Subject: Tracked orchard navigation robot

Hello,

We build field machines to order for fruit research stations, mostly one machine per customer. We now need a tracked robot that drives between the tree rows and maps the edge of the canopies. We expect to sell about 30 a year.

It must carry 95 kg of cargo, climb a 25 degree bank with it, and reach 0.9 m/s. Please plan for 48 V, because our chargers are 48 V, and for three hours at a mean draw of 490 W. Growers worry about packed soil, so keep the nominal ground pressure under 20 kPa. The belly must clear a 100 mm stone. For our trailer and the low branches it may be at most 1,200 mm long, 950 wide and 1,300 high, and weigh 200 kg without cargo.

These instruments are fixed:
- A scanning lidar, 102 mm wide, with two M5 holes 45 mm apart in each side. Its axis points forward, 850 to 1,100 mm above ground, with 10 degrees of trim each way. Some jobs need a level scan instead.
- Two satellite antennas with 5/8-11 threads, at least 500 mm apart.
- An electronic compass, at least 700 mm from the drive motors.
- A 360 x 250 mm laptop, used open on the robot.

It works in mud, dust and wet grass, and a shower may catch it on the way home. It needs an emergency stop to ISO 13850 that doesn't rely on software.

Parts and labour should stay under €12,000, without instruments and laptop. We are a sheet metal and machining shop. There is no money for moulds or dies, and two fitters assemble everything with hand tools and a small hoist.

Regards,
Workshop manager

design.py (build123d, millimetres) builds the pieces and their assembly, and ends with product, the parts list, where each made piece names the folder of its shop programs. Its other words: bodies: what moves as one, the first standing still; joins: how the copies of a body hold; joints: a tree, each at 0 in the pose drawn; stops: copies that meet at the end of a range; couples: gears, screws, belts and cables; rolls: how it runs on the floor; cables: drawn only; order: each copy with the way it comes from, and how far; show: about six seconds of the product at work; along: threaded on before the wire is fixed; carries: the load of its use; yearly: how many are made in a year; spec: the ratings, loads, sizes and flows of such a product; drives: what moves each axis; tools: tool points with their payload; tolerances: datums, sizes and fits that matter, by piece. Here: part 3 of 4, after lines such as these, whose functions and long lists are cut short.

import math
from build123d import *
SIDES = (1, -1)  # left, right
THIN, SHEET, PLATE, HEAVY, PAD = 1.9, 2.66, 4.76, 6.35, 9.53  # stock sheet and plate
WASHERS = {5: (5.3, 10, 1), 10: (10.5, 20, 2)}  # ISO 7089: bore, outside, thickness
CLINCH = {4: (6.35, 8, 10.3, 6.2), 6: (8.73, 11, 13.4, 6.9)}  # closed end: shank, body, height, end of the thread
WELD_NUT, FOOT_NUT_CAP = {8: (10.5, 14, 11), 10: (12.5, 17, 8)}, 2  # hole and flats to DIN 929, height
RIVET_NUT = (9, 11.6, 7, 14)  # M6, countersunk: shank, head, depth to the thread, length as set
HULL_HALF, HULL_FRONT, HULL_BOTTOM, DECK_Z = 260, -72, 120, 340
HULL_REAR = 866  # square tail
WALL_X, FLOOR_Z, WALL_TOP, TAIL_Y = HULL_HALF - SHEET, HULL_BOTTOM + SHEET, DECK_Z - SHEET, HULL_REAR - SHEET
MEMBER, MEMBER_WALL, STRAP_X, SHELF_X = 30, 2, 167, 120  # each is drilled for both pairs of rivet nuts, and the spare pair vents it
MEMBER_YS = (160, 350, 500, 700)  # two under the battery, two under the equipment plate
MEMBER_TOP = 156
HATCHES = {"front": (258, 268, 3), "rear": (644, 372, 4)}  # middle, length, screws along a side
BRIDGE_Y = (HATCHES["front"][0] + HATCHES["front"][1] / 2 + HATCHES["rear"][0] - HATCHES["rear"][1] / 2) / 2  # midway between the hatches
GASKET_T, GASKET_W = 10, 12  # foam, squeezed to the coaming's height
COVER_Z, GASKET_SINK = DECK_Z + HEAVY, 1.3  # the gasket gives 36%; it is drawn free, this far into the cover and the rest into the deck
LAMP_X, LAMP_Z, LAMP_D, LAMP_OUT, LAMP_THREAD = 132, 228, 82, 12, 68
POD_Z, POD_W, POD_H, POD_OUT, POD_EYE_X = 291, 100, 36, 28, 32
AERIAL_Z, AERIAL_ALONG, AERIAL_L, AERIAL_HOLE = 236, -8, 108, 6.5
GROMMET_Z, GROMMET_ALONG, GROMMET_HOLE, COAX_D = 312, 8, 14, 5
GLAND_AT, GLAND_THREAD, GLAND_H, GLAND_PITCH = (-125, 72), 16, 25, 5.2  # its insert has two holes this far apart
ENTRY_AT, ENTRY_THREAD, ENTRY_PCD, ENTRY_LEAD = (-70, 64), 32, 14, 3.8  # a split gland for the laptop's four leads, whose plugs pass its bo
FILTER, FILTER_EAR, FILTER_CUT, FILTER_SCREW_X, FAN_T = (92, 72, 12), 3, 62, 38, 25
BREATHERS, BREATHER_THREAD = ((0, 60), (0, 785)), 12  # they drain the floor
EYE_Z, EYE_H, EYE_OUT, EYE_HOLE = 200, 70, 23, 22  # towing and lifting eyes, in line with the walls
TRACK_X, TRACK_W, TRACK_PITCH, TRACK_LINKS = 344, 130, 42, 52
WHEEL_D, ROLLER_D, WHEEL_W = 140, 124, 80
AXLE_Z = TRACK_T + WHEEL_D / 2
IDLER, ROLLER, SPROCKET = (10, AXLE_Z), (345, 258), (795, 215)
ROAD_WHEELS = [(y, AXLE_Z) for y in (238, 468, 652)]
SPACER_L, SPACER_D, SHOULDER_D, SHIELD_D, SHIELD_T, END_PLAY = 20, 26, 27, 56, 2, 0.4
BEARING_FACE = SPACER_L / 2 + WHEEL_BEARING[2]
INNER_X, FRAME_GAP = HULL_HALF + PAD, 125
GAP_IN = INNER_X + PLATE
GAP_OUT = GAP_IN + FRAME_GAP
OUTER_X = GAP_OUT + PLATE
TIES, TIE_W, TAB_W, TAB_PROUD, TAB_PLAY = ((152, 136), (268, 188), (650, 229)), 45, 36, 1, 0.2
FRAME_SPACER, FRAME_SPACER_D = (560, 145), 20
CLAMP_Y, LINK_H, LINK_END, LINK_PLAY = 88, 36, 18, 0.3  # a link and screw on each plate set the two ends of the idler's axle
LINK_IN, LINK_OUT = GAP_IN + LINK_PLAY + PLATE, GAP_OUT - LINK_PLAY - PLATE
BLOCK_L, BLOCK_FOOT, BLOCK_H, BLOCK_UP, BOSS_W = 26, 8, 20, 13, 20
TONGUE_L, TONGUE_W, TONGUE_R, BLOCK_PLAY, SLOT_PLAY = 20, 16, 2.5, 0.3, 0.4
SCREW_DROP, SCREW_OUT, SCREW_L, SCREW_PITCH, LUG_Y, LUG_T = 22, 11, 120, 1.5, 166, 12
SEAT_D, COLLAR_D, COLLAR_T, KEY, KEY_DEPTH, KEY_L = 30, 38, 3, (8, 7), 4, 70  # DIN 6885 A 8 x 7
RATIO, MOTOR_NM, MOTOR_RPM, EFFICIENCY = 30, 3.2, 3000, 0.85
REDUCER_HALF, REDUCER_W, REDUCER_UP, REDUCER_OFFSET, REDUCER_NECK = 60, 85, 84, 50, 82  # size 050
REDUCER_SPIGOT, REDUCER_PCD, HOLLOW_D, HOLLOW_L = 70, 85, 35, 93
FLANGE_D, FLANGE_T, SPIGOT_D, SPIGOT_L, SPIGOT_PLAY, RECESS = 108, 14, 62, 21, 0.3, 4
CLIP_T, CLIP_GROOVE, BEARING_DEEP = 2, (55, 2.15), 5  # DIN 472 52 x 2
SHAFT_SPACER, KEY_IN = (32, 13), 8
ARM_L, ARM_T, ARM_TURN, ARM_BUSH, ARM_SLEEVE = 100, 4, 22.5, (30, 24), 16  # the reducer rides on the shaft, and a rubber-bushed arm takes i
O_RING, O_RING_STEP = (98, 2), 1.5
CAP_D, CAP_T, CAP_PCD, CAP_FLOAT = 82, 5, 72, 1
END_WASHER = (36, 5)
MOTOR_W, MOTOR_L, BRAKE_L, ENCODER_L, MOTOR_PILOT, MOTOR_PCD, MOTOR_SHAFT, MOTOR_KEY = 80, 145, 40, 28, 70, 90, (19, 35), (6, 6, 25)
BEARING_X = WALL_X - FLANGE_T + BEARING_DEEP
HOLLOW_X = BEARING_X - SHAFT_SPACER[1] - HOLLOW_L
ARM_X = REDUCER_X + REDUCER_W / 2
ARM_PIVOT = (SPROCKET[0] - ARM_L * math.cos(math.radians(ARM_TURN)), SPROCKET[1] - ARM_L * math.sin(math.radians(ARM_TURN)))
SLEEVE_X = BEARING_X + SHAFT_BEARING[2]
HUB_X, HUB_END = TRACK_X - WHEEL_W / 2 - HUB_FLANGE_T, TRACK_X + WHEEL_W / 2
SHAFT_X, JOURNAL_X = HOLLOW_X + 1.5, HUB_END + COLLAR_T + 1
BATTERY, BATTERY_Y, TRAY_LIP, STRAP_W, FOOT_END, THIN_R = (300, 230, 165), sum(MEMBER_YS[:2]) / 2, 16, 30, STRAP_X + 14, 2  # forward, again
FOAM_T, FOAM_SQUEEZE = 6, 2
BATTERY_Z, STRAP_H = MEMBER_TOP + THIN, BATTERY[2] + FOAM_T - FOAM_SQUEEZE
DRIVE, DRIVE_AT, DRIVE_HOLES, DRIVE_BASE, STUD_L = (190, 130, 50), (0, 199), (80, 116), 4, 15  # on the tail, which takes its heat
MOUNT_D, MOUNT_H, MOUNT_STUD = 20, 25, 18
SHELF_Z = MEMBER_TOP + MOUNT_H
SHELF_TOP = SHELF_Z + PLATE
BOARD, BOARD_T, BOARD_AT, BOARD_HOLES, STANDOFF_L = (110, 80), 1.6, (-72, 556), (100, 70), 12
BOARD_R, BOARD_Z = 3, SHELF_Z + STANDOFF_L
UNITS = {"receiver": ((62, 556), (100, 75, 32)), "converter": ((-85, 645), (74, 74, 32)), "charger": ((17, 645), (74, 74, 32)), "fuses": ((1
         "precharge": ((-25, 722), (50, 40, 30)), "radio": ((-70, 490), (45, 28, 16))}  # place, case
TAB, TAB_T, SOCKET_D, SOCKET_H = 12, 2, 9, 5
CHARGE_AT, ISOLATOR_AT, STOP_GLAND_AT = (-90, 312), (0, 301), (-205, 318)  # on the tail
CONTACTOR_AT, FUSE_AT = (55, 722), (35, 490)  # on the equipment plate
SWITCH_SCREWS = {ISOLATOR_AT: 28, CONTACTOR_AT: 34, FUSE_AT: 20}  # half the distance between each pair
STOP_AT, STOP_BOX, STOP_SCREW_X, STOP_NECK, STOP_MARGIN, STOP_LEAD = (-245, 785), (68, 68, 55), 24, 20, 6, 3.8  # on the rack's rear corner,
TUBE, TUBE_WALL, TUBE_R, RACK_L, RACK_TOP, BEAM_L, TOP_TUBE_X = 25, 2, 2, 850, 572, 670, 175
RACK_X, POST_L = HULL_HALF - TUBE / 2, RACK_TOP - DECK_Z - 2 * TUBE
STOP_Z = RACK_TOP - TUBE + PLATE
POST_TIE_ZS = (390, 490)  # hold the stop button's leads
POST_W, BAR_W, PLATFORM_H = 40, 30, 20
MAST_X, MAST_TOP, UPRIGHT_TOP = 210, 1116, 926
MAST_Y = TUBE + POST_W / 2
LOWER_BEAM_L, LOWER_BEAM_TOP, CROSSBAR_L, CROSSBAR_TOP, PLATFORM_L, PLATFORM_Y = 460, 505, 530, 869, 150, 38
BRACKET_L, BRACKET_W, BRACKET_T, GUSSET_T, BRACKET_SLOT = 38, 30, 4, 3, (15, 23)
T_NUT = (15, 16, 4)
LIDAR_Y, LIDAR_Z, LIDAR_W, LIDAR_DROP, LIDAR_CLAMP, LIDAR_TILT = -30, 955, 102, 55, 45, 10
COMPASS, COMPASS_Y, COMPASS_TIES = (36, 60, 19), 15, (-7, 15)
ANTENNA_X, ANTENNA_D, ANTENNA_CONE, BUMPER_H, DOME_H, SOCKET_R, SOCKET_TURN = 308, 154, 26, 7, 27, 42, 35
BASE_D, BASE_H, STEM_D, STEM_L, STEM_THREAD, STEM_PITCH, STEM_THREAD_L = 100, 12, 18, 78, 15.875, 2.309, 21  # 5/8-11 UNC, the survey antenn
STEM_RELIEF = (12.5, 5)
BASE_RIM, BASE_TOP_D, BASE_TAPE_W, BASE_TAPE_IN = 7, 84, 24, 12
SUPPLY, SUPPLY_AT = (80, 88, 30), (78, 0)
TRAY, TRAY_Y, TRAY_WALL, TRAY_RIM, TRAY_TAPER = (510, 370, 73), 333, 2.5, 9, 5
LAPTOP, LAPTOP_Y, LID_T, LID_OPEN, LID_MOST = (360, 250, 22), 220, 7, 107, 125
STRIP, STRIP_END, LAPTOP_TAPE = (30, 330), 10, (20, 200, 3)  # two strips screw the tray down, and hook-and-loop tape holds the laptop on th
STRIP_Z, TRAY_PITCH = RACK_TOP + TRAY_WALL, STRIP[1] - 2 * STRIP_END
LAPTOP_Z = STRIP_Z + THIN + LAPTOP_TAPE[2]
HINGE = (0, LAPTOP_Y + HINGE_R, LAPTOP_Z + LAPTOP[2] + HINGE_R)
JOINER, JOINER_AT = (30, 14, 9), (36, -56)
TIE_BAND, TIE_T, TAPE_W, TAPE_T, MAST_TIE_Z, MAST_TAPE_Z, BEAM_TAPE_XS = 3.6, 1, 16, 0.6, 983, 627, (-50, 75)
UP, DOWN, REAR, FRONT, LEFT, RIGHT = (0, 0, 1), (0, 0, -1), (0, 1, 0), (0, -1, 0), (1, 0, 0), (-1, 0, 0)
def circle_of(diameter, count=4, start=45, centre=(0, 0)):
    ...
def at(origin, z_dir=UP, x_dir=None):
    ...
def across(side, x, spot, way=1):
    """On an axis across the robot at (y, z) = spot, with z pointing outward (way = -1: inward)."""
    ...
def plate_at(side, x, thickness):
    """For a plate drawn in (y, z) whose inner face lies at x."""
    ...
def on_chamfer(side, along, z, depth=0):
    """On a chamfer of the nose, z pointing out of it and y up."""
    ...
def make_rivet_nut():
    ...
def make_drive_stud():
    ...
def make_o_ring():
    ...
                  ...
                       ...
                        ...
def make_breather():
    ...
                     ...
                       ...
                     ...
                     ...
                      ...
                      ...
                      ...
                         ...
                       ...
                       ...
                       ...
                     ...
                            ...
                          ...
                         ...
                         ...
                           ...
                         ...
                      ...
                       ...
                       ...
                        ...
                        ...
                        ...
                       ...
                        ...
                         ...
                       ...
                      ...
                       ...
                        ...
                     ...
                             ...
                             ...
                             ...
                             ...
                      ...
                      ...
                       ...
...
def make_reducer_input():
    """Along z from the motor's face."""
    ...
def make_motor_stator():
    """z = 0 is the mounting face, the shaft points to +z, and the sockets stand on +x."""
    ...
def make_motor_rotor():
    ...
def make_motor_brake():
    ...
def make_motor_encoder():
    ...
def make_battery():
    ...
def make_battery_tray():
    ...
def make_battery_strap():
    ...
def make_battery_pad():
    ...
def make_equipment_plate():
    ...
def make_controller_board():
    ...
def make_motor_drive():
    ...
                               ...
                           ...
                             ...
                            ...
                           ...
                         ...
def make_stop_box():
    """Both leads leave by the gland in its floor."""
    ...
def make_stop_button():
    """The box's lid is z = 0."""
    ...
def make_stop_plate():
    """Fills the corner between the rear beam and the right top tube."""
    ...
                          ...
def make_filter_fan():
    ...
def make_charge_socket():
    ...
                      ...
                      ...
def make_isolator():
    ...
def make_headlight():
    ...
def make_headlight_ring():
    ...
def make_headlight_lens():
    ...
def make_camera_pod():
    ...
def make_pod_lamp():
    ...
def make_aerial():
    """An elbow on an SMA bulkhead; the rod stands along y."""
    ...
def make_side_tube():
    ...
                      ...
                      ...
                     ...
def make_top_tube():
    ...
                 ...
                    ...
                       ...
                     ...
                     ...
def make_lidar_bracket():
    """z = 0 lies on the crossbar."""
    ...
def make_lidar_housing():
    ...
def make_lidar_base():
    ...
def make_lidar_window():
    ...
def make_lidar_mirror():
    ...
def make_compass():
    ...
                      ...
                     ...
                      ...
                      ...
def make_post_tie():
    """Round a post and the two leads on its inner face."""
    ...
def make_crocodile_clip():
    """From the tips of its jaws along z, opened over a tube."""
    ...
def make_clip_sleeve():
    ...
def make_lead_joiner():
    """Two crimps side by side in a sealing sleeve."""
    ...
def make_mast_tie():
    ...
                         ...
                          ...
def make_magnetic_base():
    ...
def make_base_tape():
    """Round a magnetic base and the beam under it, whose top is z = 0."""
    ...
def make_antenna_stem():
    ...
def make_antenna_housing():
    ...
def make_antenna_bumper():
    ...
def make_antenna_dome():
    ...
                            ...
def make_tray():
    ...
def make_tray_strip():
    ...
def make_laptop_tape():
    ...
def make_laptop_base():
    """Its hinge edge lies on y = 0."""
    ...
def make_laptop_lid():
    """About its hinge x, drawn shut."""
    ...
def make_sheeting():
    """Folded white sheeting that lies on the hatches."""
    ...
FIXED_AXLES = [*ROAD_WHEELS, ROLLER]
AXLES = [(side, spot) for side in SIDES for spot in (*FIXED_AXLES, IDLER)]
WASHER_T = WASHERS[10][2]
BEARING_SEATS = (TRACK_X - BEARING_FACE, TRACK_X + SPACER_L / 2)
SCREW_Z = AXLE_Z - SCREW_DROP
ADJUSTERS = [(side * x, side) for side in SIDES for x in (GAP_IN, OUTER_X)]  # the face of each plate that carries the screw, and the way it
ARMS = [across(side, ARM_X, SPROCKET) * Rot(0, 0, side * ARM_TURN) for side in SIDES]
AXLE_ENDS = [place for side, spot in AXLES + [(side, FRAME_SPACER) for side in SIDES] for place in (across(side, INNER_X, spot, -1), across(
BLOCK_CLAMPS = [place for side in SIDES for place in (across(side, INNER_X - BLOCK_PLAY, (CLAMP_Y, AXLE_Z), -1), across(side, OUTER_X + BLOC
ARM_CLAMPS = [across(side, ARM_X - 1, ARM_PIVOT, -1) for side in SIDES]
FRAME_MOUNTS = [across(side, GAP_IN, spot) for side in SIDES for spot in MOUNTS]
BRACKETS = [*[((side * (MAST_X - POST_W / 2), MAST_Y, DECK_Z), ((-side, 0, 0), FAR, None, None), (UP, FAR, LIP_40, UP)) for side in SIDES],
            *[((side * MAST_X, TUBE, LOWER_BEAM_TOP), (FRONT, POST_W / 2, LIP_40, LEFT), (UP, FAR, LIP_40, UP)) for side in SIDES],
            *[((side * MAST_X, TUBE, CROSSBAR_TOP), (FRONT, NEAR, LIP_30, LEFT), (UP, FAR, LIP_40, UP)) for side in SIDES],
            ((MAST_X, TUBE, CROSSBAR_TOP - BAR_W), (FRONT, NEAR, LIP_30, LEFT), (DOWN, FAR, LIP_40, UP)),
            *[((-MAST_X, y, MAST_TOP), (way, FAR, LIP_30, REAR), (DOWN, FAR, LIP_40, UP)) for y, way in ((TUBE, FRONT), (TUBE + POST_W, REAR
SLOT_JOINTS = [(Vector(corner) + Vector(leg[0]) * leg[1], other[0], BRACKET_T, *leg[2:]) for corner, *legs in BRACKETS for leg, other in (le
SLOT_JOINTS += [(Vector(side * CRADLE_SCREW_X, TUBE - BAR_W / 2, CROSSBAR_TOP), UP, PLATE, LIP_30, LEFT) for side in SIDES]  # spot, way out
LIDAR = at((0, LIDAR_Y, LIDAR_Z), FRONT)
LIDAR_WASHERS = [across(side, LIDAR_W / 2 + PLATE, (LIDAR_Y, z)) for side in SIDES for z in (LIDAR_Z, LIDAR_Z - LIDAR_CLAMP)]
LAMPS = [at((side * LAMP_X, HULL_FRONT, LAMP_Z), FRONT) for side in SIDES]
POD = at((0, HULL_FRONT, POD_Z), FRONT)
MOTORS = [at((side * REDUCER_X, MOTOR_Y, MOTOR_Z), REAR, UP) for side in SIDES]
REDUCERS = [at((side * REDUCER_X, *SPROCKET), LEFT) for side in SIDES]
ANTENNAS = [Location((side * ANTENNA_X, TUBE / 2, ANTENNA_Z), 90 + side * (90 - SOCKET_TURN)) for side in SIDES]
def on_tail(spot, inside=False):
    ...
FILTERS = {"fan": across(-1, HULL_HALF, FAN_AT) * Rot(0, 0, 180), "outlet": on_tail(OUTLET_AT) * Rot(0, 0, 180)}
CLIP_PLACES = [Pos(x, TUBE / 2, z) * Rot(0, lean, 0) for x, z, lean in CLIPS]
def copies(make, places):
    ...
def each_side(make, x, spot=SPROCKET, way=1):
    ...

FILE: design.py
def on_washers(make, places):
    return copies(make, [place * Pos(0, 0, WASHER_T) for place in places])


def standing(make, spots, z):
    return copies(make, [Pos(x, y, z) for x, y in spots])


if __name__ == "__main__":
    assembly = Compound(children=[
        make_hull_tub(),  # Hull tub-1
        make_nose_panel(),  # Nose panel-1
        at((0, HULL_REAR, 0), FRONT) * make_tail_plate(),  # Tail plate-1
        Pos(0, 0, WALL_TOP) * make_deck(),  # Deck-1
        Pos(0, 0, WALL_TOP) * make_nose_deck(),  # Nose deck-1
        *copies(make_tow_eye, [plate_at(side, HULL_HALF - PAD, PAD) * Pos(HULL_REAR, EYE_Z) for side in SIDES]),  # Tow eye
        *copies(make_mounting_pad, [plate_at(side, HULL_HALF, PAD) for side in SIDES]),  # Mounting pad
        *standing(make_cross_member, [(0, y) for y in MEMBER_YS], MEMBER_TOP - MEMBER / 2),  # Cross member
        Pos(0, BRIDGE_Y, WALL_TOP - TUBE / 2) * make_deck_beam(),  # Deck beam-1
        *standing(make_rivet_nut, STRAP_SCREWS + SHELF_SCREWS, MEMBER_TOP),  # Rivet nut
        *copies(make_drive_stud, [at((x, HULL_REAR, z), FRONT) for x, z in DRIVE_STUDS]),  # Drive stud
        *copies(make_clinch_nut, [*[at((x, y, WALL_TOP), DOWN) for x, y in SUPPLY_SCREWS], *[on_tail(spot, True) for spot in CHARGE_SCREWS + OUTLET_SCREWS], *[across(-1, WALL_X, spot, -1) for spot in FAN_SCREWS]]),  # Clinch nut
        *copies(make_rack_nut, [at((x, y, WALL_TOP), DOWN) for x, y in RACK_SCREWS]),  # Rack nut
        *copies(make_foot_nut, [at((x, y, WALL_TOP), DOWN) for x, y in FOOT_SCREWS]),  # Foot nut
        Pos(0, HATCHES["front"][0], DECK_Z) * make_front_coaming(),  # Front coaming-1
        Pos(0, HATCHES["rear"][0], DECK_Z) * make_rear_coaming(),  # Rear coaming-1
        Pos(0, HATCHES["front"][0], COVER_Z - GASKET_T + GASKET_SINK) * make_front_gasket(),  # Front gasket-1
        Pos(0, HATCHES["rear"][0], COVER_Z - GASKET_T + GASKET_SINK) * make_rear_gasket(),  # Rear gasket-1
        Pos(0, HATCHES["front"][0], COVER_Z) * make_front_cover(),  # Front cover-1
        Pos(0, HATCHES["rear"][0], COVER_Z) * make_rear_cover(),  # Rear cover-1
        *standing(make_unit_screw, COVER_SCREWS, COVER_Z + SHEET),  # Cover screw, thread lock
        *copies(make_headlight, LAMPS),  # Headlight
        *copies(make_headlight_ring, LAMPS),  # Headlight ring
        *copies(make_headlight_lens, LAMPS),  # Headlight lens
        *copies(make_lamp_nut, [lamp * at((0, 0, -SHEET), DOWN) for lamp in LAMPS]),  # Lamp nut
        POD * make_camera_pod(),  # Camera pod-1
        *copies(make_pod_lamp, [POD * Pos(side * POD_EYE_X, 0, POD_OUT - 3) for side in SIDES]),  # Pod lamp
        *copies(make_pod_screw, [POD * at((side * POD_EYE_X, 0, -SHEET), DOWN) for side in SIDES]),  # Pod screw, nylon patch
        *copies(make_aerial, [on_chamfer(side, AERIAL_ALONG, AERIAL_Z) for side in SIDES]),  # Aerial
        *copies(make_aerial_nut, [on_chamfer(side, AERIAL_ALONG, AERIAL_Z, SHEET + 2.5) for side in SIDES]),  # Aerial nut
        *copies(make_grommet, [on_chamfer(side, GROMMET_ALONG, GROMMET_Z) for side in SIDES]),  # Grommet
        Pos(*GLAND_AT, DECK_Z) * make_gland(),  # Cable gland-1
        on_tail(STOP_GLAND_AT) * make_stop_gland(),  # Stop gland-1
        *copies(make_gland_nut, [at((*GLAND_AT, WALL_TOP), DOWN), on_tail(STOP_GLAND_AT, True)]),  # Gland nut
        Pos(*ENTRY_AT, DECK_Z) * make_cable_entry(),  # Cable entry-1
        at((*ENTRY_AT, WALL_TOP), DOWN) * make_entry_nut(),  # Entry nut-1
        FILTERS["fan"] * make_filter_fan(),  # Filter fan-1
        FILTERS["outlet"] * make_outlet_filter(),  # Outlet filter-1
        *copies(make_pod_screw, [place * Pos(s * FILTER_SCREW_X, 0, FILTER_EAR) for place in FILTERS.values() for s in SIDES]),  # Filter screw, nylon patch

        *copies(make_inner_plate, [plate_at(side, INNER_X, PLATE) for side in SIDES]),  # Inner plate
        *copies(make_outer_plate, [plate_at(side, GAP_OUT, PLATE) for side in SIDES]),  # Outer plate
        *copies(make_frame_tie, [at((side * (GAP_IN + GAP_OUT) / 2, *spot), UP, (side, 0, 0)) for side in SIDES for spot in TIES]),  # Frame tie
        *each_side(make_frame_spacer, GAP_IN, FRAME_SPACER),  # Frame spacer
        *copies(make_road_wheel, [across(side, TRACK_X, spot) for side in SIDES for spot in ROAD_WHEELS]),  # Road wheel
        *each_side(make_top_roller, TRACK_X, ROLLER),  # Top roller
        *each_side(make_road_wheel, TRACK_X, IDLER),  # Idler
        *copies(make_wheel_axle, [across(side, GAP_IN, spot) for side in SIDES for spot in FIXED_AXLES]),  # Wheel axle
        *each_side(make_idler_axle, LINK_IN, IDLER),  # Idler axle
        *copies(make_wheel_shield, [across(side, TRACK_X + BEARING_FACE + END_PLAY / 2, spot) for side in SIDES for spot in FIXED_AXLES]),  # Wheel shield
        *each_side(make_idler_shield, TRACK_X + BEARING_FACE + END_PLAY / 2, IDLER),  # Idler shield
        *copies(make_bearing_spacer, [across(side, TRACK_X - SPACER_L / 2, spot) for side, spot in AXLES]),  # Bearing spacer
        *copies(make_wheel_inner_ring, [across(side, x, spot) for side, spot in AXLES for x in BEARING_SEATS]),  # Wheel inner ring
        *copies(make_wheel_outer_ring, [across(side, x, spot) for side, spot in AXLES for x in BEARING_SEATS]),  # Wheel outer ring
        *copies(make_frame_washer, AXLE_ENDS),  # Frame washer
        *on_washers(make_frame_bolt, AXLE_ENDS),  # Frame bolt, thread lock
        *copies(make_frame_washer, BLOCK_CLAMPS),  # Block washer
        *on_washers(make_frame_bolt, BLOCK_CLAMPS[::2]),  # Link bolt, thread lock
        *on_washers(make_block_bolt, BLOCK_CLAMPS[1::2]),  # Block bolt, thread lock
        *copies(make_frame_washer, FRAME_MOUNTS),  # Mount washer
        *on_washers(make_mount_bolt, FRAME_MOUNTS),  # Mount bolt, thread lock
        *copies(make_link_nut, [across(side, x, (CLAMP_Y, AXLE_Z), way) for side in SIDES for x, way in ((LINK_IN, 1), (LINK_OUT, -1))]),  # Link nut
        *copies(make_tensioner_link, [plate_at(side, x, PLATE) * Pos(*IDLER) for side in SIDES for x in (LINK_IN - PLATE, LINK_OUT)]),  # Tensioner link
        *each_side(make_tensioner_tongue, INNER_X - BLOCK_PLAY, (CLAMP_Y, AXLE_Z)),  # Tensioner tongue
        *copies(make_adjuster_boss, [at((x, CLAMP_Y, AXLE_Z), (way, 0, 0), (0, way, 0)) for x, way in ADJUSTERS[::2]]),  # Adjuster boss
        *copies(make_adjuster_block, [at((x, CLAMP_Y, AXLE_Z), (way, 0, 0), (0, way, 0)) for x, way in ADJUSTERS[1::2]]),  # Adjuster block
        *copies(make_adjuster_lug, [at((x, LUG_Y, SCREW_Z), REAR, (0, 0, way)) for x, way in ADJUSTERS]),  # Adjuster lug
        *copies(make_adjusting_screw, [at((x + way * SCREW_OUT, LUG_Y + LUG_T, SCREW_Z), REAR, UP) for x, way in ADJUSTERS]),  # Adjusting screw
        *copies(make_adjusting_nut, [at((x + way * SCREW_OUT, LUG_Y - 0.1, SCREW_Z), FRONT, UP) for x, way in ADJUSTERS]),  # Adjusting nut, thread lock
        *copies(make_track, [at((side * TRACK_X, 0, 0), LEFT) for side in SIDES]),  # Track

        *copies(make_sprocket_half, [across(side, TRACK_X, SPROCKET, way) for side in SIDES for way in SIDES]),  # Sprocket half
        *each_side(make_sprocket_hub, HUB_X),  # Sprocket hub
        *each_side(make_clamp_ring, HUB_END),  # Clamp ring
        *copies(make_sprocket_bush, [across(side, HUB_END - WHEEL_W, spot) for side in SIDES for spot in SPROCKET_SCREWS]),  # Sprocket bush
        *copies(make_sprocket_screw, [across(side, HUB_END + PLATE, spot) for side in SIDES for spot in SPROCKET_SCREWS]),  # Sprocket screw, thread lock
        *each_side(make_drive_shaft, SHAFT_X),  # Drive shaft
        *copies(make_shaft_key, [across(side, SHAFT_X + end - KEY_L / 2, SPROCKET) * Pos(d / 2 - KEY_DEPTH, 0, 0) for side in SIDES for d, _, end in SHAFT_KEYWAYS]),  # Shaft key
        *each_side(make_seal_sleeve, SLEEVE_X),  # Seal sleeve
        *each_side(make_shaft_spacer, BEARING_X - SHAFT_SPACER[1]),  # Shaft spacer

        *each_side(make_end_washer, HOLLOW_X, way=-1),  # End washer
        *each_side(make_frame_bolt, HOLLOW_X - END_WASHER[1], way=-1),  # End bolt, thread lock
        *copies(make_shaft_inner_ring, [across(side, x, SPROCKET) for side in SIDES for x in (BEARING_X, JOURNAL_X)]),  # Shaft inner ring
        *copies(make_shaft_outer_ring, [across(side, x, SPROCKET) for side in SIDES for x in (BEARING_X, JOURNAL_X)]),  # Shaft outer ring
        *each_side(make_drive_flange, WALL_X - FLANGE_T),  # Drive flange
        *each_side(make_bearing_clip, BEARING_X - CLIP_T),  # Bearing clip
        *each_side(make_lip_seal, WALL_X + SPIGOT_L - 1, way=-1),  # Lip seal
        *each_side(make_o_ring, WALL_X - O_RING_STEP / 2),  # Flange O-ring
        *copies(make_flange_screw, [across(side, INNER_X, spot) for side in SIDES for spot in FLANGE_SCREWS]),  # Flange screw, thread lock
        *each_side(make_bearing_cap, OUTER_X),  # Bearing cap
        *copies(make_pod_screw, [across(side, OUTER_X + CAP_T, spot) for side in SIDES for spot in CAP_SCREWS]),  # Cap screw, thread lock
        *copies(make_torque_arm, ARMS),  # Torque arm
        *each_side(make_arm_bush, ARM_X, ARM_PIVOT),  # Arm bush
        *each_side(make_arm_sleeve, ARM_X - 1, ARM_PIVOT),  # Arm sleeve
        *copies(make_arm_screw, [across(side, ARM_X + ARM_T, spot) for side in SIDES for spot in FLANGE_SCREWS]),  # Arm screw, thread lock
        *copies(make_frame_washer, ARM_CLAMPS),  # Arm washer
        *on_washers(make_arm_bolt, ARM_CLAMPS),  # Arm bolt, thread lock
        *copies(make_reducer_case, REDUCERS),  # Reducer case
        *copies(make_reducer_output, REDUCERS),  # Reducer output
        *copies(make_reducer_input, MOTORS),  # Reducer input
        *copies(make_motor_stator, MOTORS),  # Motor stator
        *copies(make_motor_rotor, MOTORS),  # Motor rotor
        *copies(make_motor_brake, [motor * Pos(0, 0, -MOTOR_L) for motor in MOTORS]),  # Motor brake
        *copies(make_motor_encoder, [motor * Pos(0, 0, -MOTOR_L - BRAKE_L) for motor in MOTORS]),  # Motor encoder
        *copies(make_motor_key, [motor * Pos(MOTOR_SHAFT[0] / 2 - 3.5, 0, MOTOR_SHAFT[1] - 15) for motor in MOTORS]),  # Motor key
        *copies(make_motor_screw, [motor * at((x, y, -8), DOWN) for motor in MOTORS for x, y in circle_of(MOTOR_PCD)]),  # Motor screw, thread lock

        Pos(0, BATTERY_Y, MEMBER_TOP) * make_battery_tray(),  # Battery tray-1
        Pos(0, BATTERY_Y, BATTERY_Z) * make_battery(),  # Battery-1
        *standing(make_battery_strap, [(0, y) for y in MEMBER_YS[:2]], BATTERY_Z),  # Battery strap
        *standing(make_battery_pad, [(0, y) for y in MEMBER_YS[:2]], BATTERY_Z + STRAP_H - FOAM_T),  # Battery pad
        *standing(make_strap_screw, STRAP_SCREWS, BATTERY_Z + THIN),  # Strap screw, thread lock
        on_tail(DRIVE_AT, True) * make_motor_drive(),  # Motor drive-1
        *copies(make_drive_nut, [on_tail(spot, True) * Pos(0, 0, DRIVE_BASE) for spot in DRIVE_STUDS]),  # Drive nut
        *standing(make_rubber_mount, SHELF_SCREWS, MEMBER_TOP),  # Rubber mount
        Pos(0, 0, SHELF_Z) * make_equipment_plate(),  # Equipment plate-1
        *standing(make_plate_screw, SHELF_SCREWS, SHELF_TOP),  # Plate screw, thread lock
        *standing(make_standoff, BOARD_SCREWS, SHELF_Z),  # Standoff
        Pos(*BOARD_AT, BOARD_Z) * make_controller_board(),  # Controller board-1
        *standing(make_board_screw, BOARD_SCREWS, BOARD_Z + BOARD_T),  # Board screw, thread lock
        Pos(*UNITS["receiver"][0], SHELF_TOP) * make_satellite_receiver(),  # Satellite receiver-1
        Pos(*UNITS["converter"][0], SHELF_TOP) * make_lamp_converter(),  # Lamp converter-1
        Pos(*UNITS["charger"][0], SHELF_TOP) * make_laptop_converter(),  # Laptop converter-1
        Pos(*UNITS["precharge"][0], SHELF_TOP) * make_precharge_relay(),  # Precharge relay-1
        Pos(*UNITS["radio"][0], SHELF_TOP) * make_radio_receiver(),  # Radio receiver-1
        Pos(*UNITS["fuses"][0], SHELF_TOP) * make_branch_fuses(),  # Branch fuses-1
        *standing(make_unit_screw, UNIT_SCREWS, SHELF_TOP + TAB_T),  # Unit screw, thread lock
        *standing(make_unit_screw, RADIO_SCREWS, SHELF_TOP + TAB_T),  # Radio screw, nylon patch
        on_tail(CHARGE_AT) * make_charge_socket(),  # Charge socket-1
        on_tail(ISOLATOR_AT, True) * make_isolator(),  # Isolator-1
        Pos(*CONTACTOR_AT, SHELF_TOP) * make_contactor(),  # Contactor-1
        Pos(*FUSE_AT, SHELF_TOP) * make_main_fuse(),  # Main fuse-1
        *copies(make_switch_screw, [at((x, y, SHELF_Z), DOWN) for x, y in SWITCH_PAIRS[CONTACTOR_AT] + SWITCH_PAIRS[FUSE_AT]]),  # Switch screw, thread lock
        *copies(make_tail_screw, [on_tail(hole) for hole in SWITCH_PAIRS[ISOLATOR_AT]]),  # Tail screw, thread lock
        *copies(make_pod_screw, [on_tail(hole) * Pos(0, 0, 3) for hole in CHARGE_SCREWS]),  # Socket screw, thread lock
        *copies(make_breather, [at((x, y, HULL_BOTTOM), DOWN) for x, y in BREATHERS]),  # Breather
        *standing(make_breather_nut, BREATHERS, FLOOR_Z),  # Breather nut

        *copies(make_side_tube, [at((side * RACK_X, RACK_L / 2, DECK_Z + TUBE / 2), UP, (0, side, 0)) for side in SIDES]),  # Side tube
        *copies(make_rack_post, [at((side * RACK_X, y, (DECK_Z + RACK_TOP) / 2), (side, 0, 0), UP) for side in SIDES for y in (TUBE / 2, RACK_L - TUBE / 2)]),  # Rack post
        *standing(make_top_beam, [(0, TUBE / 2), (0, RACK_L - TUBE / 2)], RACK_TOP - TUBE / 2),  # Top beam
        *copies(make_top_tube, [at((side * TOP_TUBE_X, RACK_L / 2, RACK_TOP - TUBE / 2), UP, FRONT) for side in SIDES]),  # Top tube
        *copies(make_tube_plug, [at((side * RACK_X, y, DECK_Z + TUBE / 2), way) for side in SIDES for y, way in ((0, FRONT), (RACK_L, REAR))]),  # Tube plug
        *standing(make_rack_screw, RACK_SCREWS, DECK_Z + TUBE_WALL),  # Rack screw, thread lock
        Pos(0, 0, STOP_Z - PLATE) * make_stop_plate(),  # Stop plate-1
        Pos(*STOP_AT, STOP_Z) * make_stop_box(),  # Stop box-1
        Pos(*STOP_AT, STOP_Z + STOP_BOX[2]) * make_stop_button(),  # Emergency stop button-1
        *copies(make_pod_screw, [at((x, y, STOP_Z - PLATE), DOWN) for x, y in STOP_SCREWS]),  # Stop screw, nylon patch
        *copies(make_post_tie, [Pos(-RACK_X, RACK_L - TUBE / 2, z) for z in POST_TIE_ZS]),  # Post tie

        Pos(MAST_X, MAST_Y, DECK_Z) * make_upright(),  # Upright-1
        Pos(-MAST_X, MAST_Y, DECK_Z) * make_mast(),  # Mast-1
        at((-LOWER_BEAM_L / 2, TUBE - POST_W / 2, LOWER_BEAM_TOP - POST_W), LEFT) * make_lower_beam(),  # Lower beam-1
        at((-CROSSBAR_L / 2, TUBE - BAR_W / 2, CROSSBAR_TOP - BAR_W / 2), LEFT) * make_crossbar(),  # Crossbar-1
        at((-MAST_X, PLATFORM_Y + PLATFORM_L / 2, MAST_TOP + PLATFORM_H / 2), FRONT) * make_platform(),  # Platform-1
        *copies(make_corner_bracket, [at(corner, second[0], first[0]) for corner, first, second in BRACKETS]),  # Corner bracket
        *standing(make_foot_screw, FOOT_SCREWS, DECK_Z + BRACKET_T),  # Foot screw, thread lock
        *copies(make_slot_screw, [at(spot + Vector(out) * grip, out) for spot, out, grip, lip, _ in SLOT_JOINTS if lip]),  # Slot screw, thread lock
        *copies(make_t_nut, [at(spot - Vector(out) * lip, out, slot) for spot, out, _, lip, slot in SLOT_JOINTS if lip]),  # T-nut

        Pos(0, 0, CROSSBAR_TOP) * make_lidar_bracket(),  # Lidar bracket-1
        LIDAR * make_lidar_housing(),  # Lidar housing-1
        LIDAR * make_lidar_base(),  # Lidar base-1
        LIDAR * make_lidar_window(),  # Lidar window-1
        LIDAR * make_lidar_mirror(),  # Lidar mirror-1
        *copies(make_lidar_washer, LIDAR_WASHERS),  # Lidar washer
        *copies(make_lidar_screw, [place * Pos(0, 0, WASHERS[5][2]) for place in LIDAR_WASHERS]),  # Lidar screw, nylon patch
        Pos(-MAST_X, COMPASS_Y, MAST_TOP + PLATFORM_H) * make_compass(),  # Compass-1
        Pos(-MAST_X, COMPASS_TIES[0], MAST_TOP) * make_front_tie(),  # Front tie-1
        Pos(-MAST_X, COMPASS_TIES[1], MAST_TOP) * make_rear_tie(),  # Rear tie-1
        Pos(-MAST_X, MAST_Y, MAST_TIE_Z) * make_mast_tie(),  # Mast tie-1
        Pos(-MAST_X, MAST_Y, MAST_TAPE_Z) * make_mast_tape(),  # Mast tape-1
        *copies(make_beam_tape, [at((x, TUBE / 2, RACK_TOP - TUBE / 2), LEFT) for x in BEAM_TAPE_XS]),  # Beam tape
        Pos(MAST_X, 0, RACK_TOP - TUBE / 2) * make_left_lashing(),  # Left lashing-1
        Pos(-MAST_X, 0, RACK_TOP - TUBE / 2) * make_right_lashing(),  # Right lashing-1
        *copies(make_magnetic_base, [Pos(0, 0, -STEM_L - BASE_H) * place for place in ANTENNAS]),  # Magnetic base
        *standing(make_base_tape, [(side * (ANTENNA_X - BASE_TAPE_IN - BASE_TAPE_W / 2), TUBE / 2) for side in SIDES], RACK_TOP),  # Base tape
        *copies(make_antenna_stem, [Pos(0, 0, -STEM_L) * place for place in ANTENNAS]),  # Antenna stem
        *copies(make_antenna_housing, ANTENNAS),  # Antenna housing
        *copies(make_antenna_bumper, [Pos(0, 0, ANTENNA_CONE) * place for place in ANTENNAS]),  # Antenna bumper
        *copies(make_antenna_dome, [Pos(0, 0, ANTENNA_CONE + BUMPER_H) * place for place in ANTENNAS]),  # Antenna dome
        Pos(*SUPPLY_AT, DECK_Z) * make_lidar_converter(),  # Lidar converter-1
        *standing(make_unit_screw, SUPPLY_SCREWS, DECK_Z + TAB_T),  # Converter screw, thread lock
        Pos(*JOINER_AT, DECK_Z) * make_lead_joiner(),  # Lead joiner-1
        *copies(make_crocodile_clip, CLIP_PLACES),  # Crocodile clip
        CLIP_PLACES[0] * make_clip_sleeve(),  # Red sleeve-1
        CLIP_PLACES[1] * make_clip_sleeve(),  # Black sleeve-1
        Pos(0, TRAY_Y, RACK_TOP) * make_tray(),  # Tray-1
        *standing(make_rivet_nut, TRAY_SCREWS, RACK_TOP),  # Tray nut
        *standing(make_tray_strip, [(side * TOP_TUBE_X, TRAY_Y) for side in SIDES], STRIP_Z),  # Tray strip
        *standing(make_motor_screw, TRAY_SCREWS, STRIP_Z + THIN),  # Tray screw, nylon patch
        *standing(make_laptop_tape, [(side * (LAPTOP[0] - LAPTOP_TAPE[0]) / 2, LAPTOP_Y + LAPTOP[1] / 2) for side in SIDES], STRIP_Z + THIN),  # Laptop tape
        Pos(0, LAPTOP_Y, LAPTOP_Z) * make_laptop_base(),  # Laptop base-1
        Pos(HINGE) * Rot(LID_OPEN, 0, 0) * make_laptop_lid(),  # Laptop lid-1
        Pos(0, 0, COVER_Z + SHEET) * make_sheeting(),  # Sheeting-1
    ])


# ---------------------------------------------------------------- the product

LOCKS = {"Adjusting nut": "thread lock",  # high strength: it turns with its screw
         **{f"{kind} bolt": "thread lock" for kind in ("Frame", "Block", "Link", "Mount", "End", "Arm")},
         **{f"{kind} screw": "thread lock" for kind in ("Cover", "Rack", "Strap", "Plate", "Foot", "Slot", "Unit", "Converter", "Cap", "Tail", "Switch", "Socket", "Board", "Sprocket", "Flange", "Arm", "Motor")},
         **{f"{kind} screw": "nylon patch" for kind in ("Lidar", "Pod", "Radio", "Filter", "Stop", "Tray")}}  # these are reset, or touch plastics that thread lock cracks


def full_name(piece):
    return f"{piece}, {LOCKS[piece]}" if piece in LOCKS else piece


def named(piece, *numbers):
    return [f"{full_name(piece)}-{n}" for n in numbers]


def all_of(piece, count, first=1):
    return named(piece, *range(first, first + count))


def made(name, material, finish, **more):
    return {name: {"folder": name.lower().replace(" ", "_"), "material": material, "finish": finish, **more}}


def thread(male, d, pitch, start, end):
    return {"male": male, "d": d, "pitch": pitch, "from": start, "to": end}


def unit(name, finish, grams, material="aluminium", **more):
    return {"bought": name, "finish": finish, "grams": grams, "material": material, **more}


def put(what, way=None, travel=None, **more):
    return {"put": [what] if isinstance(what, str) else what, **({"from": way, "travel": travel} if way else {}), **more}


def cable(d, finish, *corners, bend=6, first="frame"):
    """From corner to corner, each rounded to `bend` diameters or as far as the stretches beside it allow."""
    spots = [Vector(p) for p in corners]
    legs = [b - a for a, b in zip(spots, spots[1:])]
    ways = [leg.normalized() for leg in legs]
    turns = [0, *[math.tan(math.radians(a.get_angle(b)) / 2) for a, b in zip(ways, ways[1:])], 0]
    through = [(spots[0], ways[0])]
    for k in range(1, len(legs)):
        back = turns[k] * min(bend * d, *[0.9 * legs[j].length / (turns[j] + turns[j + 1] + 1e-9) for j in (k - 1, k)])
        through += [(spots[k] - ways[k - 1] * back, ways[k - 1]), (spots[k] + ways[k] * back, ways[k])] if back > 0.01 else [(spots[k], ways[k])]
    through.append((spots[-1], ways[-1]))
    return {"d": d, "finish": finish, "through": [[first if k < 2 else "frame", tuple(spot), tuple(way)] for k, (spot, way) in enumerate(through)]}


STEEL, ALUMINIUM, PROFILE = "mild steel S235", "aluminium 6061-T6", "aluminium 6063-T6"
BLACK, RED, GRAPHITE, ZINC, SILVER = "#1a1b1d paint", "#d8232f paint", "#3d3b38 paint", "zinc steel", "aluminium"
ANODISED = "#2a2b2d anodised"
MOTOR = "brushless servo motor 48 V 1000 W 3000 rpm 3.2 N m, 80 frame, with 12 V spring brake 4 N m and its latching hand release, Hall sensors and 1024-line encoder"
REDUCER = "right-angle hypoid gearbox reducer size 050, 30:1, 160 N m peak, 25 mm hollow shaft"
STOP, CLIP = "emergency stop button 40 mm in yellow box, IP65, latching, two normally closed contacts 10 A", "crocodile clip 80 mm with sleeve"
ARM, ALIGNING = "torque arm for size 050, 100 mm, with rubber bush", "self-aligning ball bearing 2205-2RS, 25 x 52 x 18"
SCANNER = "2D lidar scanner LMS111, 270 degrees, 50 Hz, 20 m, 24 V 10 W, with mirror motor and encoder"
ANTENNA, HEADLIGHT, CAMERA, COMPUTER = "RTK GNSS survey antenna, TNC, 5/8-11", "LED ring headlight 12 V 10 W", "camera pod with two LED lamps 12 V 3 W", "15 inch laptop computer with torque hinge"
RATED, PEAK = int(MOTOR_NM * RATIO * EFFICIENCY), 160  # the drive's current limit keeps the peak to what the reducer bears

pieces = {
    **made("Hull tub", STEEL, BLACK), **made("Nose panel", STEEL, BLACK), **made("Tail plate", STEEL, BLACK), **made("Deck", STEEL, BLACK), **made("Nose deck", STEEL, BLACK), **made("Tow eye", STEEL, BLACK),
    **made("Mounting pad", STEEL, BLACK), **made("Cross member", STEEL, BLACK), **made("Deck beam", STEEL, BLACK), **made("Front cover", STEEL, BLACK), **made("Rear cover", STEEL, BLACK),
    **made("Front coaming", STEEL, BLACK), **made("Rear coaming", STEEL, BLACK),
    **made("Front gasket", "foam", "black foam"), **made("Rear gasket", "foam", "black foam"),  # closed-cell EPDM
    **made("Inner plate", "structural steel S355", GRAPHITE), **made("Outer plate", STEEL, GRAPHITE), **made("Frame tie", STEEL, GRAPHITE), **made("Adjuster lug", STEEL, GRAPHITE),
    **made("Road wheel", ALUMINIUM, ANODISED), **made("Top roller", ALUMINIUM, ANODISED), "Idler": made("Road wheel", ALUMINIUM, ANODISED)["Road wheel"],
    **made("Wheel axle", "steel C45", ZINC), **made("Idler axle", "steel C45", ZINC), **made("Wheel shield", ALUMINIUM, SILVER), **made("Idler shield", ALUMINIUM, SILVER),
    **made("Bearing spacer", STEEL, ZINC), **made("Tensioner link", STEEL, ZINC), **made("Frame spacer", STEEL, ZINC), **made("Shaft spacer", STEEL, ZINC),
    **made("Adjuster block", STEEL, ZINC, threads=[thread(False, 10, SCREW_PITCH, (-BLOCK_L / 2, -SCREW_DROP, SCREW_OUT), (BLOCK_L / 2, -SCREW_DROP, SCREW_OUT))]),
    **made("Tensioner tongue", STEEL, ZINC),
    **made("Adjuster boss", STEEL, ZINC, threads=[thread(False, 10, SCREW_PITCH, (-BLOCK_L / 2, -SCREW_DROP, SCREW_OUT), (BLOCK_L / 2, -SCREW_DROP, SCREW_OUT))]),
    **made("Sprocket half", "HDPE", "black plastic"),  # UHMW polyethylene
    **made("Sprocket hub", "steel C45", ZINC), **made("Sprocket bush", STEEL, ZINC), **made("Clamp ring", STEEL, ZINC), **made("Drive shaft", "alloy steel 42CrMo4", ZINC), **made("Seal sleeve", "stainless steel 420", "stainless steel"),
    **made("End washer", "steel C45", ZINC), **made("Drive flange", ALUMINIUM, SILVER), **made("Bearing cap", ALUMINIUM, "#2b2c2e paint"),
    **made("Battery tray", STEEL, ZINC), **made("Battery strap", STEEL, ZINC), **made("Battery pad", "foam", "black foam"), **made("Equipment plate", "aluminium 5052-H32", SILVER), **made("Controller board", "FR4", "green"),
    **made("Side tube", STEEL, RED), **made("Rack post", STEEL, RED), **made("Top beam", STEEL, RED), **made("Top tube", STEEL, RED), **made("Stop plate", STEEL, RED), **made("Lidar bracket", STEEL, RED), **made("Tray strip", STEEL, ZINC),
    **made("Upright", PROFILE, SILVER), **made("Mast", PROFILE, SILVER), **made("Lower beam", PROFILE, SILVER), **made("Crossbar", PROFILE, SILVER), **made("Platform", PROFILE, SILVER),
    **made("Antenna stem", "stainless steel 303", "stainless steel", threads=[thread(True, STEM_THREAD, STEM_PITCH, (0, 0, STEM_L + STEM_THREAD_L), (0, 0, STEM_L + STEM_RELIEF[1]))]),
    **{full_name(name): {"bought": size, "finish": "steel" if "BEARING" in size else ZINC} for size, names in {
        "ISO4017 M10x20": ["Mount bolt"], "ISO4017 M10x25": ["Frame bolt", "End bolt", "Link bolt"], "ISO4017 M10x30": ["Block bolt"], "ISO4017 M10x40": ["Arm bolt"], f"ISO4017 M10x{SCREW_L}": ["Adjusting screw"],
        "ISO7040 M10": ["Adjusting nut"], "ISO7040 M5": ["Drive nut"], "ISO7089 M10": ["Frame washer", "Block washer", "Mount washer", "Arm washer"], "ISO7089 M5": ["Lidar washer"],
        "ISO4762 M8x100": ["Sprocket screw"], "ISO4762 M8x25": ["Flange screw"], "ISO7380 M8x16": ["Arm screw"], "ISO4762 M8x16": ["Foot screw"], "ISO4762 M8x12": ["Slot screw"], "ISO4762 M6x20": ["Motor screw", "Tray screw"],
        "ISO4762 M6x18": ["Strap screw"], "ISO4762 M6x12": ["Plate screw"], "ISO4762 M6x10": ["Rack screw"], "ISO4762 M5x12": ["Lidar screw"], "ISO7380 M5x10": ["Tail screw"], "ISO7380 M5x12": ["Switch screw"],
        "ISO7380 M4x10": ["Pod screw", "Socket screw", "Filter screw", "Stop screw"], "ISO7380 M4x8": ["Unit screw", "Radio screw", "Converter screw", "Cover screw"],
        "ISO7380 M3x6": ["Board screw"], f"STUD M5x{STUD_L}": ["Drive stud"], f"STANDOFF M3x{STANDOFF_L}": ["Standoff"],
        "BEARING 6204": ["Wheel inner ring", "Wheel outer ring"]}.items() for name in names},  # all bearings are sealed (2RS)
    full_name("Cap screw"): {"bought": "ISO7380 M4x10", "finish": "blackened steel"},
    "Foot nut": unit("closed-end weld nut M8", "steel", 11, "steel", threads=[thread(False, 8, 1.25, (0, 0, WELD_NUT[8][2]), (0, 0, -0.9))]),
    **{piece: unit(f"closed-end self-clinching nut M{d}", "steel", grams, "steel", threads=[thread(False, d, pitch, (0, 0, -0.9), (0, 0, CLINCH[d][3]))])
       for piece, d, pitch, grams in (("Rack nut", 6, 1, 8), ("Clinch nut", 4, 0.7, 3))},
    "Link nut": unit("weld nut DIN 929 M10", "steel", 10, "steel", threads=[thread(False, 10, 1.5, (0, 0, WELD_NUT[10][2]), (0, 0, -0.9))]),
    **{piece: unit("countersunk rivet nut M6", ZINC, 4, "steel", threads=[thread(False, 6, 1, (0, 0, -RIVET_NUT[2]), (0, 0, -RIVET_NUT[3]))]) for piece in ("Rivet nut", "Tray nut")},
    "Shaft inner ring": unit(ALIGNING, "steel", 60, "steel"), "Shaft outer ring": unit(ALIGNING, "steel", 100, "steel"),
    "Bearing clip": unit("internal circlip DIN 472 52 x 2", "blackened steel", 8, "spring steel", flexible=True),
    "Torque arm": unit(ARM, ZINC, 240, "steel"), "Arm bush": unit(ARM, "black rubber", 14, "rubber NR"), "Arm sleeve": unit(ARM, ZINC, 24, "steel"),
    "Flange O-ring": {"bought": f"ORING {O_RING[0]}x{O_RING[1]}", "finish": "black rubber", "material": "rubber NBR"},
    "T-nut": unit("T-slot nut M8, slot 8", ZINC, 6, "steel", threads=[thread(False, 8, 1.25, (0, 0, 0), (0, 0, -T_NUT[2]))]),
    "Corner bracket": unit("die-cast corner bracket 38 x 38 x 30 for slot 8 profile", SILVER, 32),
    "Shaft key": unit("parallel key DIN 6885 A 8 x 7 x 70", "steel", 30, "steel"),
    "Motor key": unit("parallel key DIN 6885 A 6 x 6 x 25", "steel", 7, "steel"),
    "Lip seal": unit("shaft seal DIN 3760 AS 32 x 47 x 7, stainless spring", "black rubber", 12, "rubber NBR"),  # its sprung lip faces the mud
    "Grommet": unit("sealing cable grommet 14 x 5", "black rubber", 2, "rubber EPDM"),
    **{piece: unit(name, "black plastic", grams, "PA6", threads=[thread(True, d, 1.5, (0, 0, 0), (0, 0, -9))]) for piece, name, grams, d in (
        ("Cable gland", "cable gland M16 x 1.5, IP68, with insert 2 x 2.5", 7, GLAND_THREAD), ("Stop gland", "cable gland M16 x 1.5, IP68, with insert 2 x 4", 7, GLAND_THREAD),
        ("Cable entry", "cable gland M32 x 1.5, IP65, with slit insert 4 x 4 for leads with plugs", 26, ENTRY_THREAD))},
    "Entry nut": unit("gland lock nut M32 x 1.5", "black plastic", 5, "PA6", threads=[thread(False, ENTRY_THREAD, 1.5, (0, 0, 0), (0, 0, 5))]),
    "Filter fan": unit("filter fan 60 mm, IP54, 12 V 3 W, 20 m3/h through its mat", "black plastic", 110, "ASA"), "Outlet filter": unit("outlet filter 60 mm, IP54", "black plastic", 40, "ASA"),
    "Gland nut": unit("gland lock nut M16 x 1.5", "black plastic", 2, "PA6", threads=[thread(False, GLAND_THREAD, 1.5, (0, 0, 0), (0, 0, 5))]),
    "Breather": unit("breather drain plug M12 x 1.5, IP66", "black plastic", 3, "PA6", threads=[thread(True, BREATHER_THREAD, 1.5, (0, 0, 0), (0, 0, -8))]),
    "Breather nut": unit("slotted lock nut M12 x 1.5 for a drain plug", "black plastic", 1, "PA6", threads=[thread(False, BREATHER_THREAD, 1.5, (0, 0, 0), (0, 0, 4))]),
    "Tube plug": unit("ribbed plug for 25 x 2 square tube", "black plastic", 3, "LDPE"),
    "Rubber mount": unit("rubber bobbin mount 20 x 25, M6 stud and M6 socket", "black rubber", 24, "steel",  # rubber between two steel ends
                         threads=[thread(True, 6, 1, (0, 0, 0), (0, 0, -MOUNT_STUD)), thread(False, 6, 1, (0, 0, MOUNT_H), (0, 0, MOUNT_H - 11))]),
    "Track": unit(f"endless rubber track belt {TRACK_W} x {TRACK_PITCH} x {TRACK_LINKS}, steel cords, inner drive lugs", "#38393b rubber", 5800, "rubber NR"),
    "Motor stator": unit(MOTOR, "black paint", 2500), "Motor rotor": unit(MOTOR, "steel", 1200, "steel"), "Motor brake": unit(MOTOR, "dark grey paint", 700, "steel"), "Motor encoder": unit(MOTOR, "black plastic", 150),
    "Reducer case": unit(REDUCER, "#3f6fa8 paint", 2900, threads=[*[thread(False, 8, 1.25, (x, y, s * REDUCER_W / 2), (x, y, s * (REDUCER_W / 2 - 16))) for s in SIDES for x, y in circle_of(REDUCER_PCD)],
                                                                  *[thread(False, 6, 1, (-REDUCER_NECK, REDUCER_OFFSET + y, z), (14 - REDUCER_NECK, REDUCER_OFFSET + y, z)) for y, z in circle_of(MOTOR_PCD)]]),
    "Reducer output": unit(REDUCER, "steel", 1000, "steel"), "Reducer input": unit(REDUCER, "steel", 550, "steel"),
    "Battery": unit("lithium battery pack 48 V 35 Ah with 100 A BMS protection, thermistor, fused charge port and two handles", "#23262b plastic", 14000, "ABS"),
    "Motor drive": unit("two-channel brushless motor driver 48 V 2 x 50 A, RS-485 and CAN, with safe torque off input", "black paint", 1300),
    "Satellite receiver": unit("dual-antenna RTK GNSS receiver with UHF correction radio 12 V 4 W", SILVER, 320),
    "Lamp converter": unit("sealed DC converter 48 V to 12 V 10 A", SILVER, 300),
    "Laptop converter": unit("sealed DC converter 48 V to 20 V 5 A", SILVER, 300),
    "Precharge relay": unit("precharge relay 60 V with 47 ohm resistor, 12 V coil with varistor", "black plastic", 80, "PA6"),
    "Radio receiver": unit("remote-control receiver 2.4 GHz 5 V with lead for an outside aerial", "black plastic", 20, "ABS"),
    "Branch fuses": unit("blade fuse block 58 V, fuses 5 A, 3 A and 2 x 2 A, with minus bus", "black plastic", 90, "PA6"),
    "Lidar converter": unit("potted DC converter 48 V to 24 V 25 W, IP67, with leads", "#8d9094 paint", 350),
    # Filters, charge socket, isolator, headlights, pod and aerials are sold with panel gaskets, and plastic cases with brass inserts; drawn without them
    "Emergency stop button": unit(STOP, "red plastic", 40, "PA6"),
    "Stop box": unit(STOP, "#f2c200 plastic", 160, "PC", threads=[thread(False, 4, 0.7, (s * STOP_SCREW_X, 0, 0), (s * STOP_SCREW_X, 0, 10)) for s in SIDES]),
    "Charge socket": unit("charge socket 60 V 15 A with cap", "black plastic", 40, "PA6"),
    **{piece: unit(name, finish, grams, "PA6-GF30", threads=[thread(False, 5, 0.8, (s * SWITCH_SCREWS[spot], 0, 0), (s * SWITCH_SCREWS[spot], 0, 10)) for s in SIDES]) for piece, name, finish, grams, spot in (
        ("Isolator", "battery isolator switch 60 V 200 A", "red plastic", 220, ISOLATOR_AT), ("Contactor", "contactor 48 V 150 A, 12 V coil, with normally closed mirror contact", "black plastic", 430, CONTACTOR_AT),
        ("Main fuse", "fuse holder with 80 A 58 V fuse", "black plastic", 120, FUSE_AT))},
    "Headlight": unit(HEADLIGHT, "black paint", 240, threads=[thread(True, LAMP_THREAD, 1.5, (0, 0, 0), (0, 0, -16))]),
    "Headlight ring": unit(HEADLIGHT, "white plastic", 8, "PC"), "Headlight lens": unit(HEADLIGHT, "chrome", 45, "glass"),  # clear glass over a chromed reflector
    "Lamp nut": unit("lamp ring nut M68 x 1.5", "black paint", 30, threads=[thread(False, LAMP_THREAD, 1.5, (0, 0, 0), (0, 0, 7))]),
    "Camera pod": unit(CAMERA, "#2b2c2e plastic", 120, "ASA", threads=[thread(False, 4, 0.7, (s * POD_EYE_X, 0, 0), (s * POD_EYE_X, 0, 10)) for s in SIDES]),
    "Pod lamp": unit(CAMERA, "#e9e6d8 plastic", 2, "PC"),
    "Aerial": unit("rod aerial with SMA bulkhead", "black plastic", 25, "ASA", threads=[thread(True, 6.35, 0.706, (0, 0, 0), (0, 0, -10))]),
    "Aerial nut": unit("SMA nut 1/4-36", "brass", 1, "brass", threads=[thread(False, 6.35, 0.706, (0, 0, 0), (0, 0, 2.5))]),
    "Lidar housing": unit(SCANNER, "#d5d6cf paint", 700, threads=[thread(False, 5, 0.8, (s * LIDAR_W / 2, y, 0), (s * (LIDAR_W / 2 - 8), y, 0)) for s in SIDES for y in (0, -LIDAR_CLAMP)]),
    "Lidar base": unit(SCANNER, "black paint", 220), "Lidar window": unit(SCANNER, "#1c1e22 plastic", 140, "PC"), "Lidar mirror": unit(SCANNER, "chrome", 40),
    "Compass": unit("dynamic electronic compass 5 V, USB serial", SILVER, 70),
    **{piece: unit("cable tie 3.6 mm", "white plastic", 1, "PA6", flexible=True) for piece in ("Front tie", "Rear tie", "Mast tie", "Post tie")},
    **{piece: unit("insulating tape", "black plastic", 2, "PVC", flexible=True) for piece in ("Mast tape", "Beam tape")},
    "Base tape": unit("clear outdoor adhesive tape 24 mm", "clear", 2, "PVC", flexible=True),
    **{piece: unit("annealed steel tie wire 1.5 mm", "#7a4a35 paint", 4, "steel", flexible=True) for piece in ("Left lashing", "Right lashing")},
    "Magnetic base": unit("ferrite pot magnet 100 mm with M10 stud", "#c9ccc4 paint", 380, "steel", threads=[thread(True, 10, 1.5, (0, 0, BASE_H), (0, 0, BASE_H + 14))]),
    "Antenna housing": unit(ANTENNA, "#22252b plastic", 300, "ASA", threads=[thread(False, STEM_THREAD, STEM_PITCH, (0, 0, 0), (0, 0, STEM_THREAD_L + 2))]),
    "Antenna bumper": unit(ANTENNA, "#4f8fd6 plastic", 15, "TPU"), "Antenna dome": unit(ANTENNA, "#2a2e36 plastic", 70, "ASA"),
    "Crocodile clip": unit(CLIP, "copper", 14, "steel"), "Red sleeve": unit(CLIP, "#d8232f plastic", 2, "PVC"), "Black sleeve": unit(CLIP, "black plastic", 2, "PVC"),
    "Lead joiner": unit("two crimp joints in adhesive-lined heat-shrink sleeve", "black plastic", 5, "LDPE"),
    "Tray": unit("parts tray 510 x 370 x 73", "#4479e6 plastic", 750, "PP"),
    "Laptop tape": unit("self-adhesive hook-and-loop tape 20 x 200, both halves", "black fabric", 6, "fabric"),
    "Laptop base": unit(COMPUTER, "#30343e plastic", 1700, "PC-ABS"), "Laptop lid": unit(COMPUTER, "#14161f plastic", 600, "PC-ABS"),
    "Sheeting": unit("folded woven sheeting", "#e6e5ea fabric", 1500, "fabric", prop=True),
}

bodies = {"frame": ["Hull tub-1"], "lidar": ["Lidar housing-1", "Lidar base-1", "Lidar window-1", *all_of("Lidar screw", 4), *all_of("Lidar washer", 4)], "mirror": ["Lidar mirror-1"], "lid": ["Laptop lid-1"]}
joints, couples, stops, drives, joins, running_gear = [], [], [], [], [], []
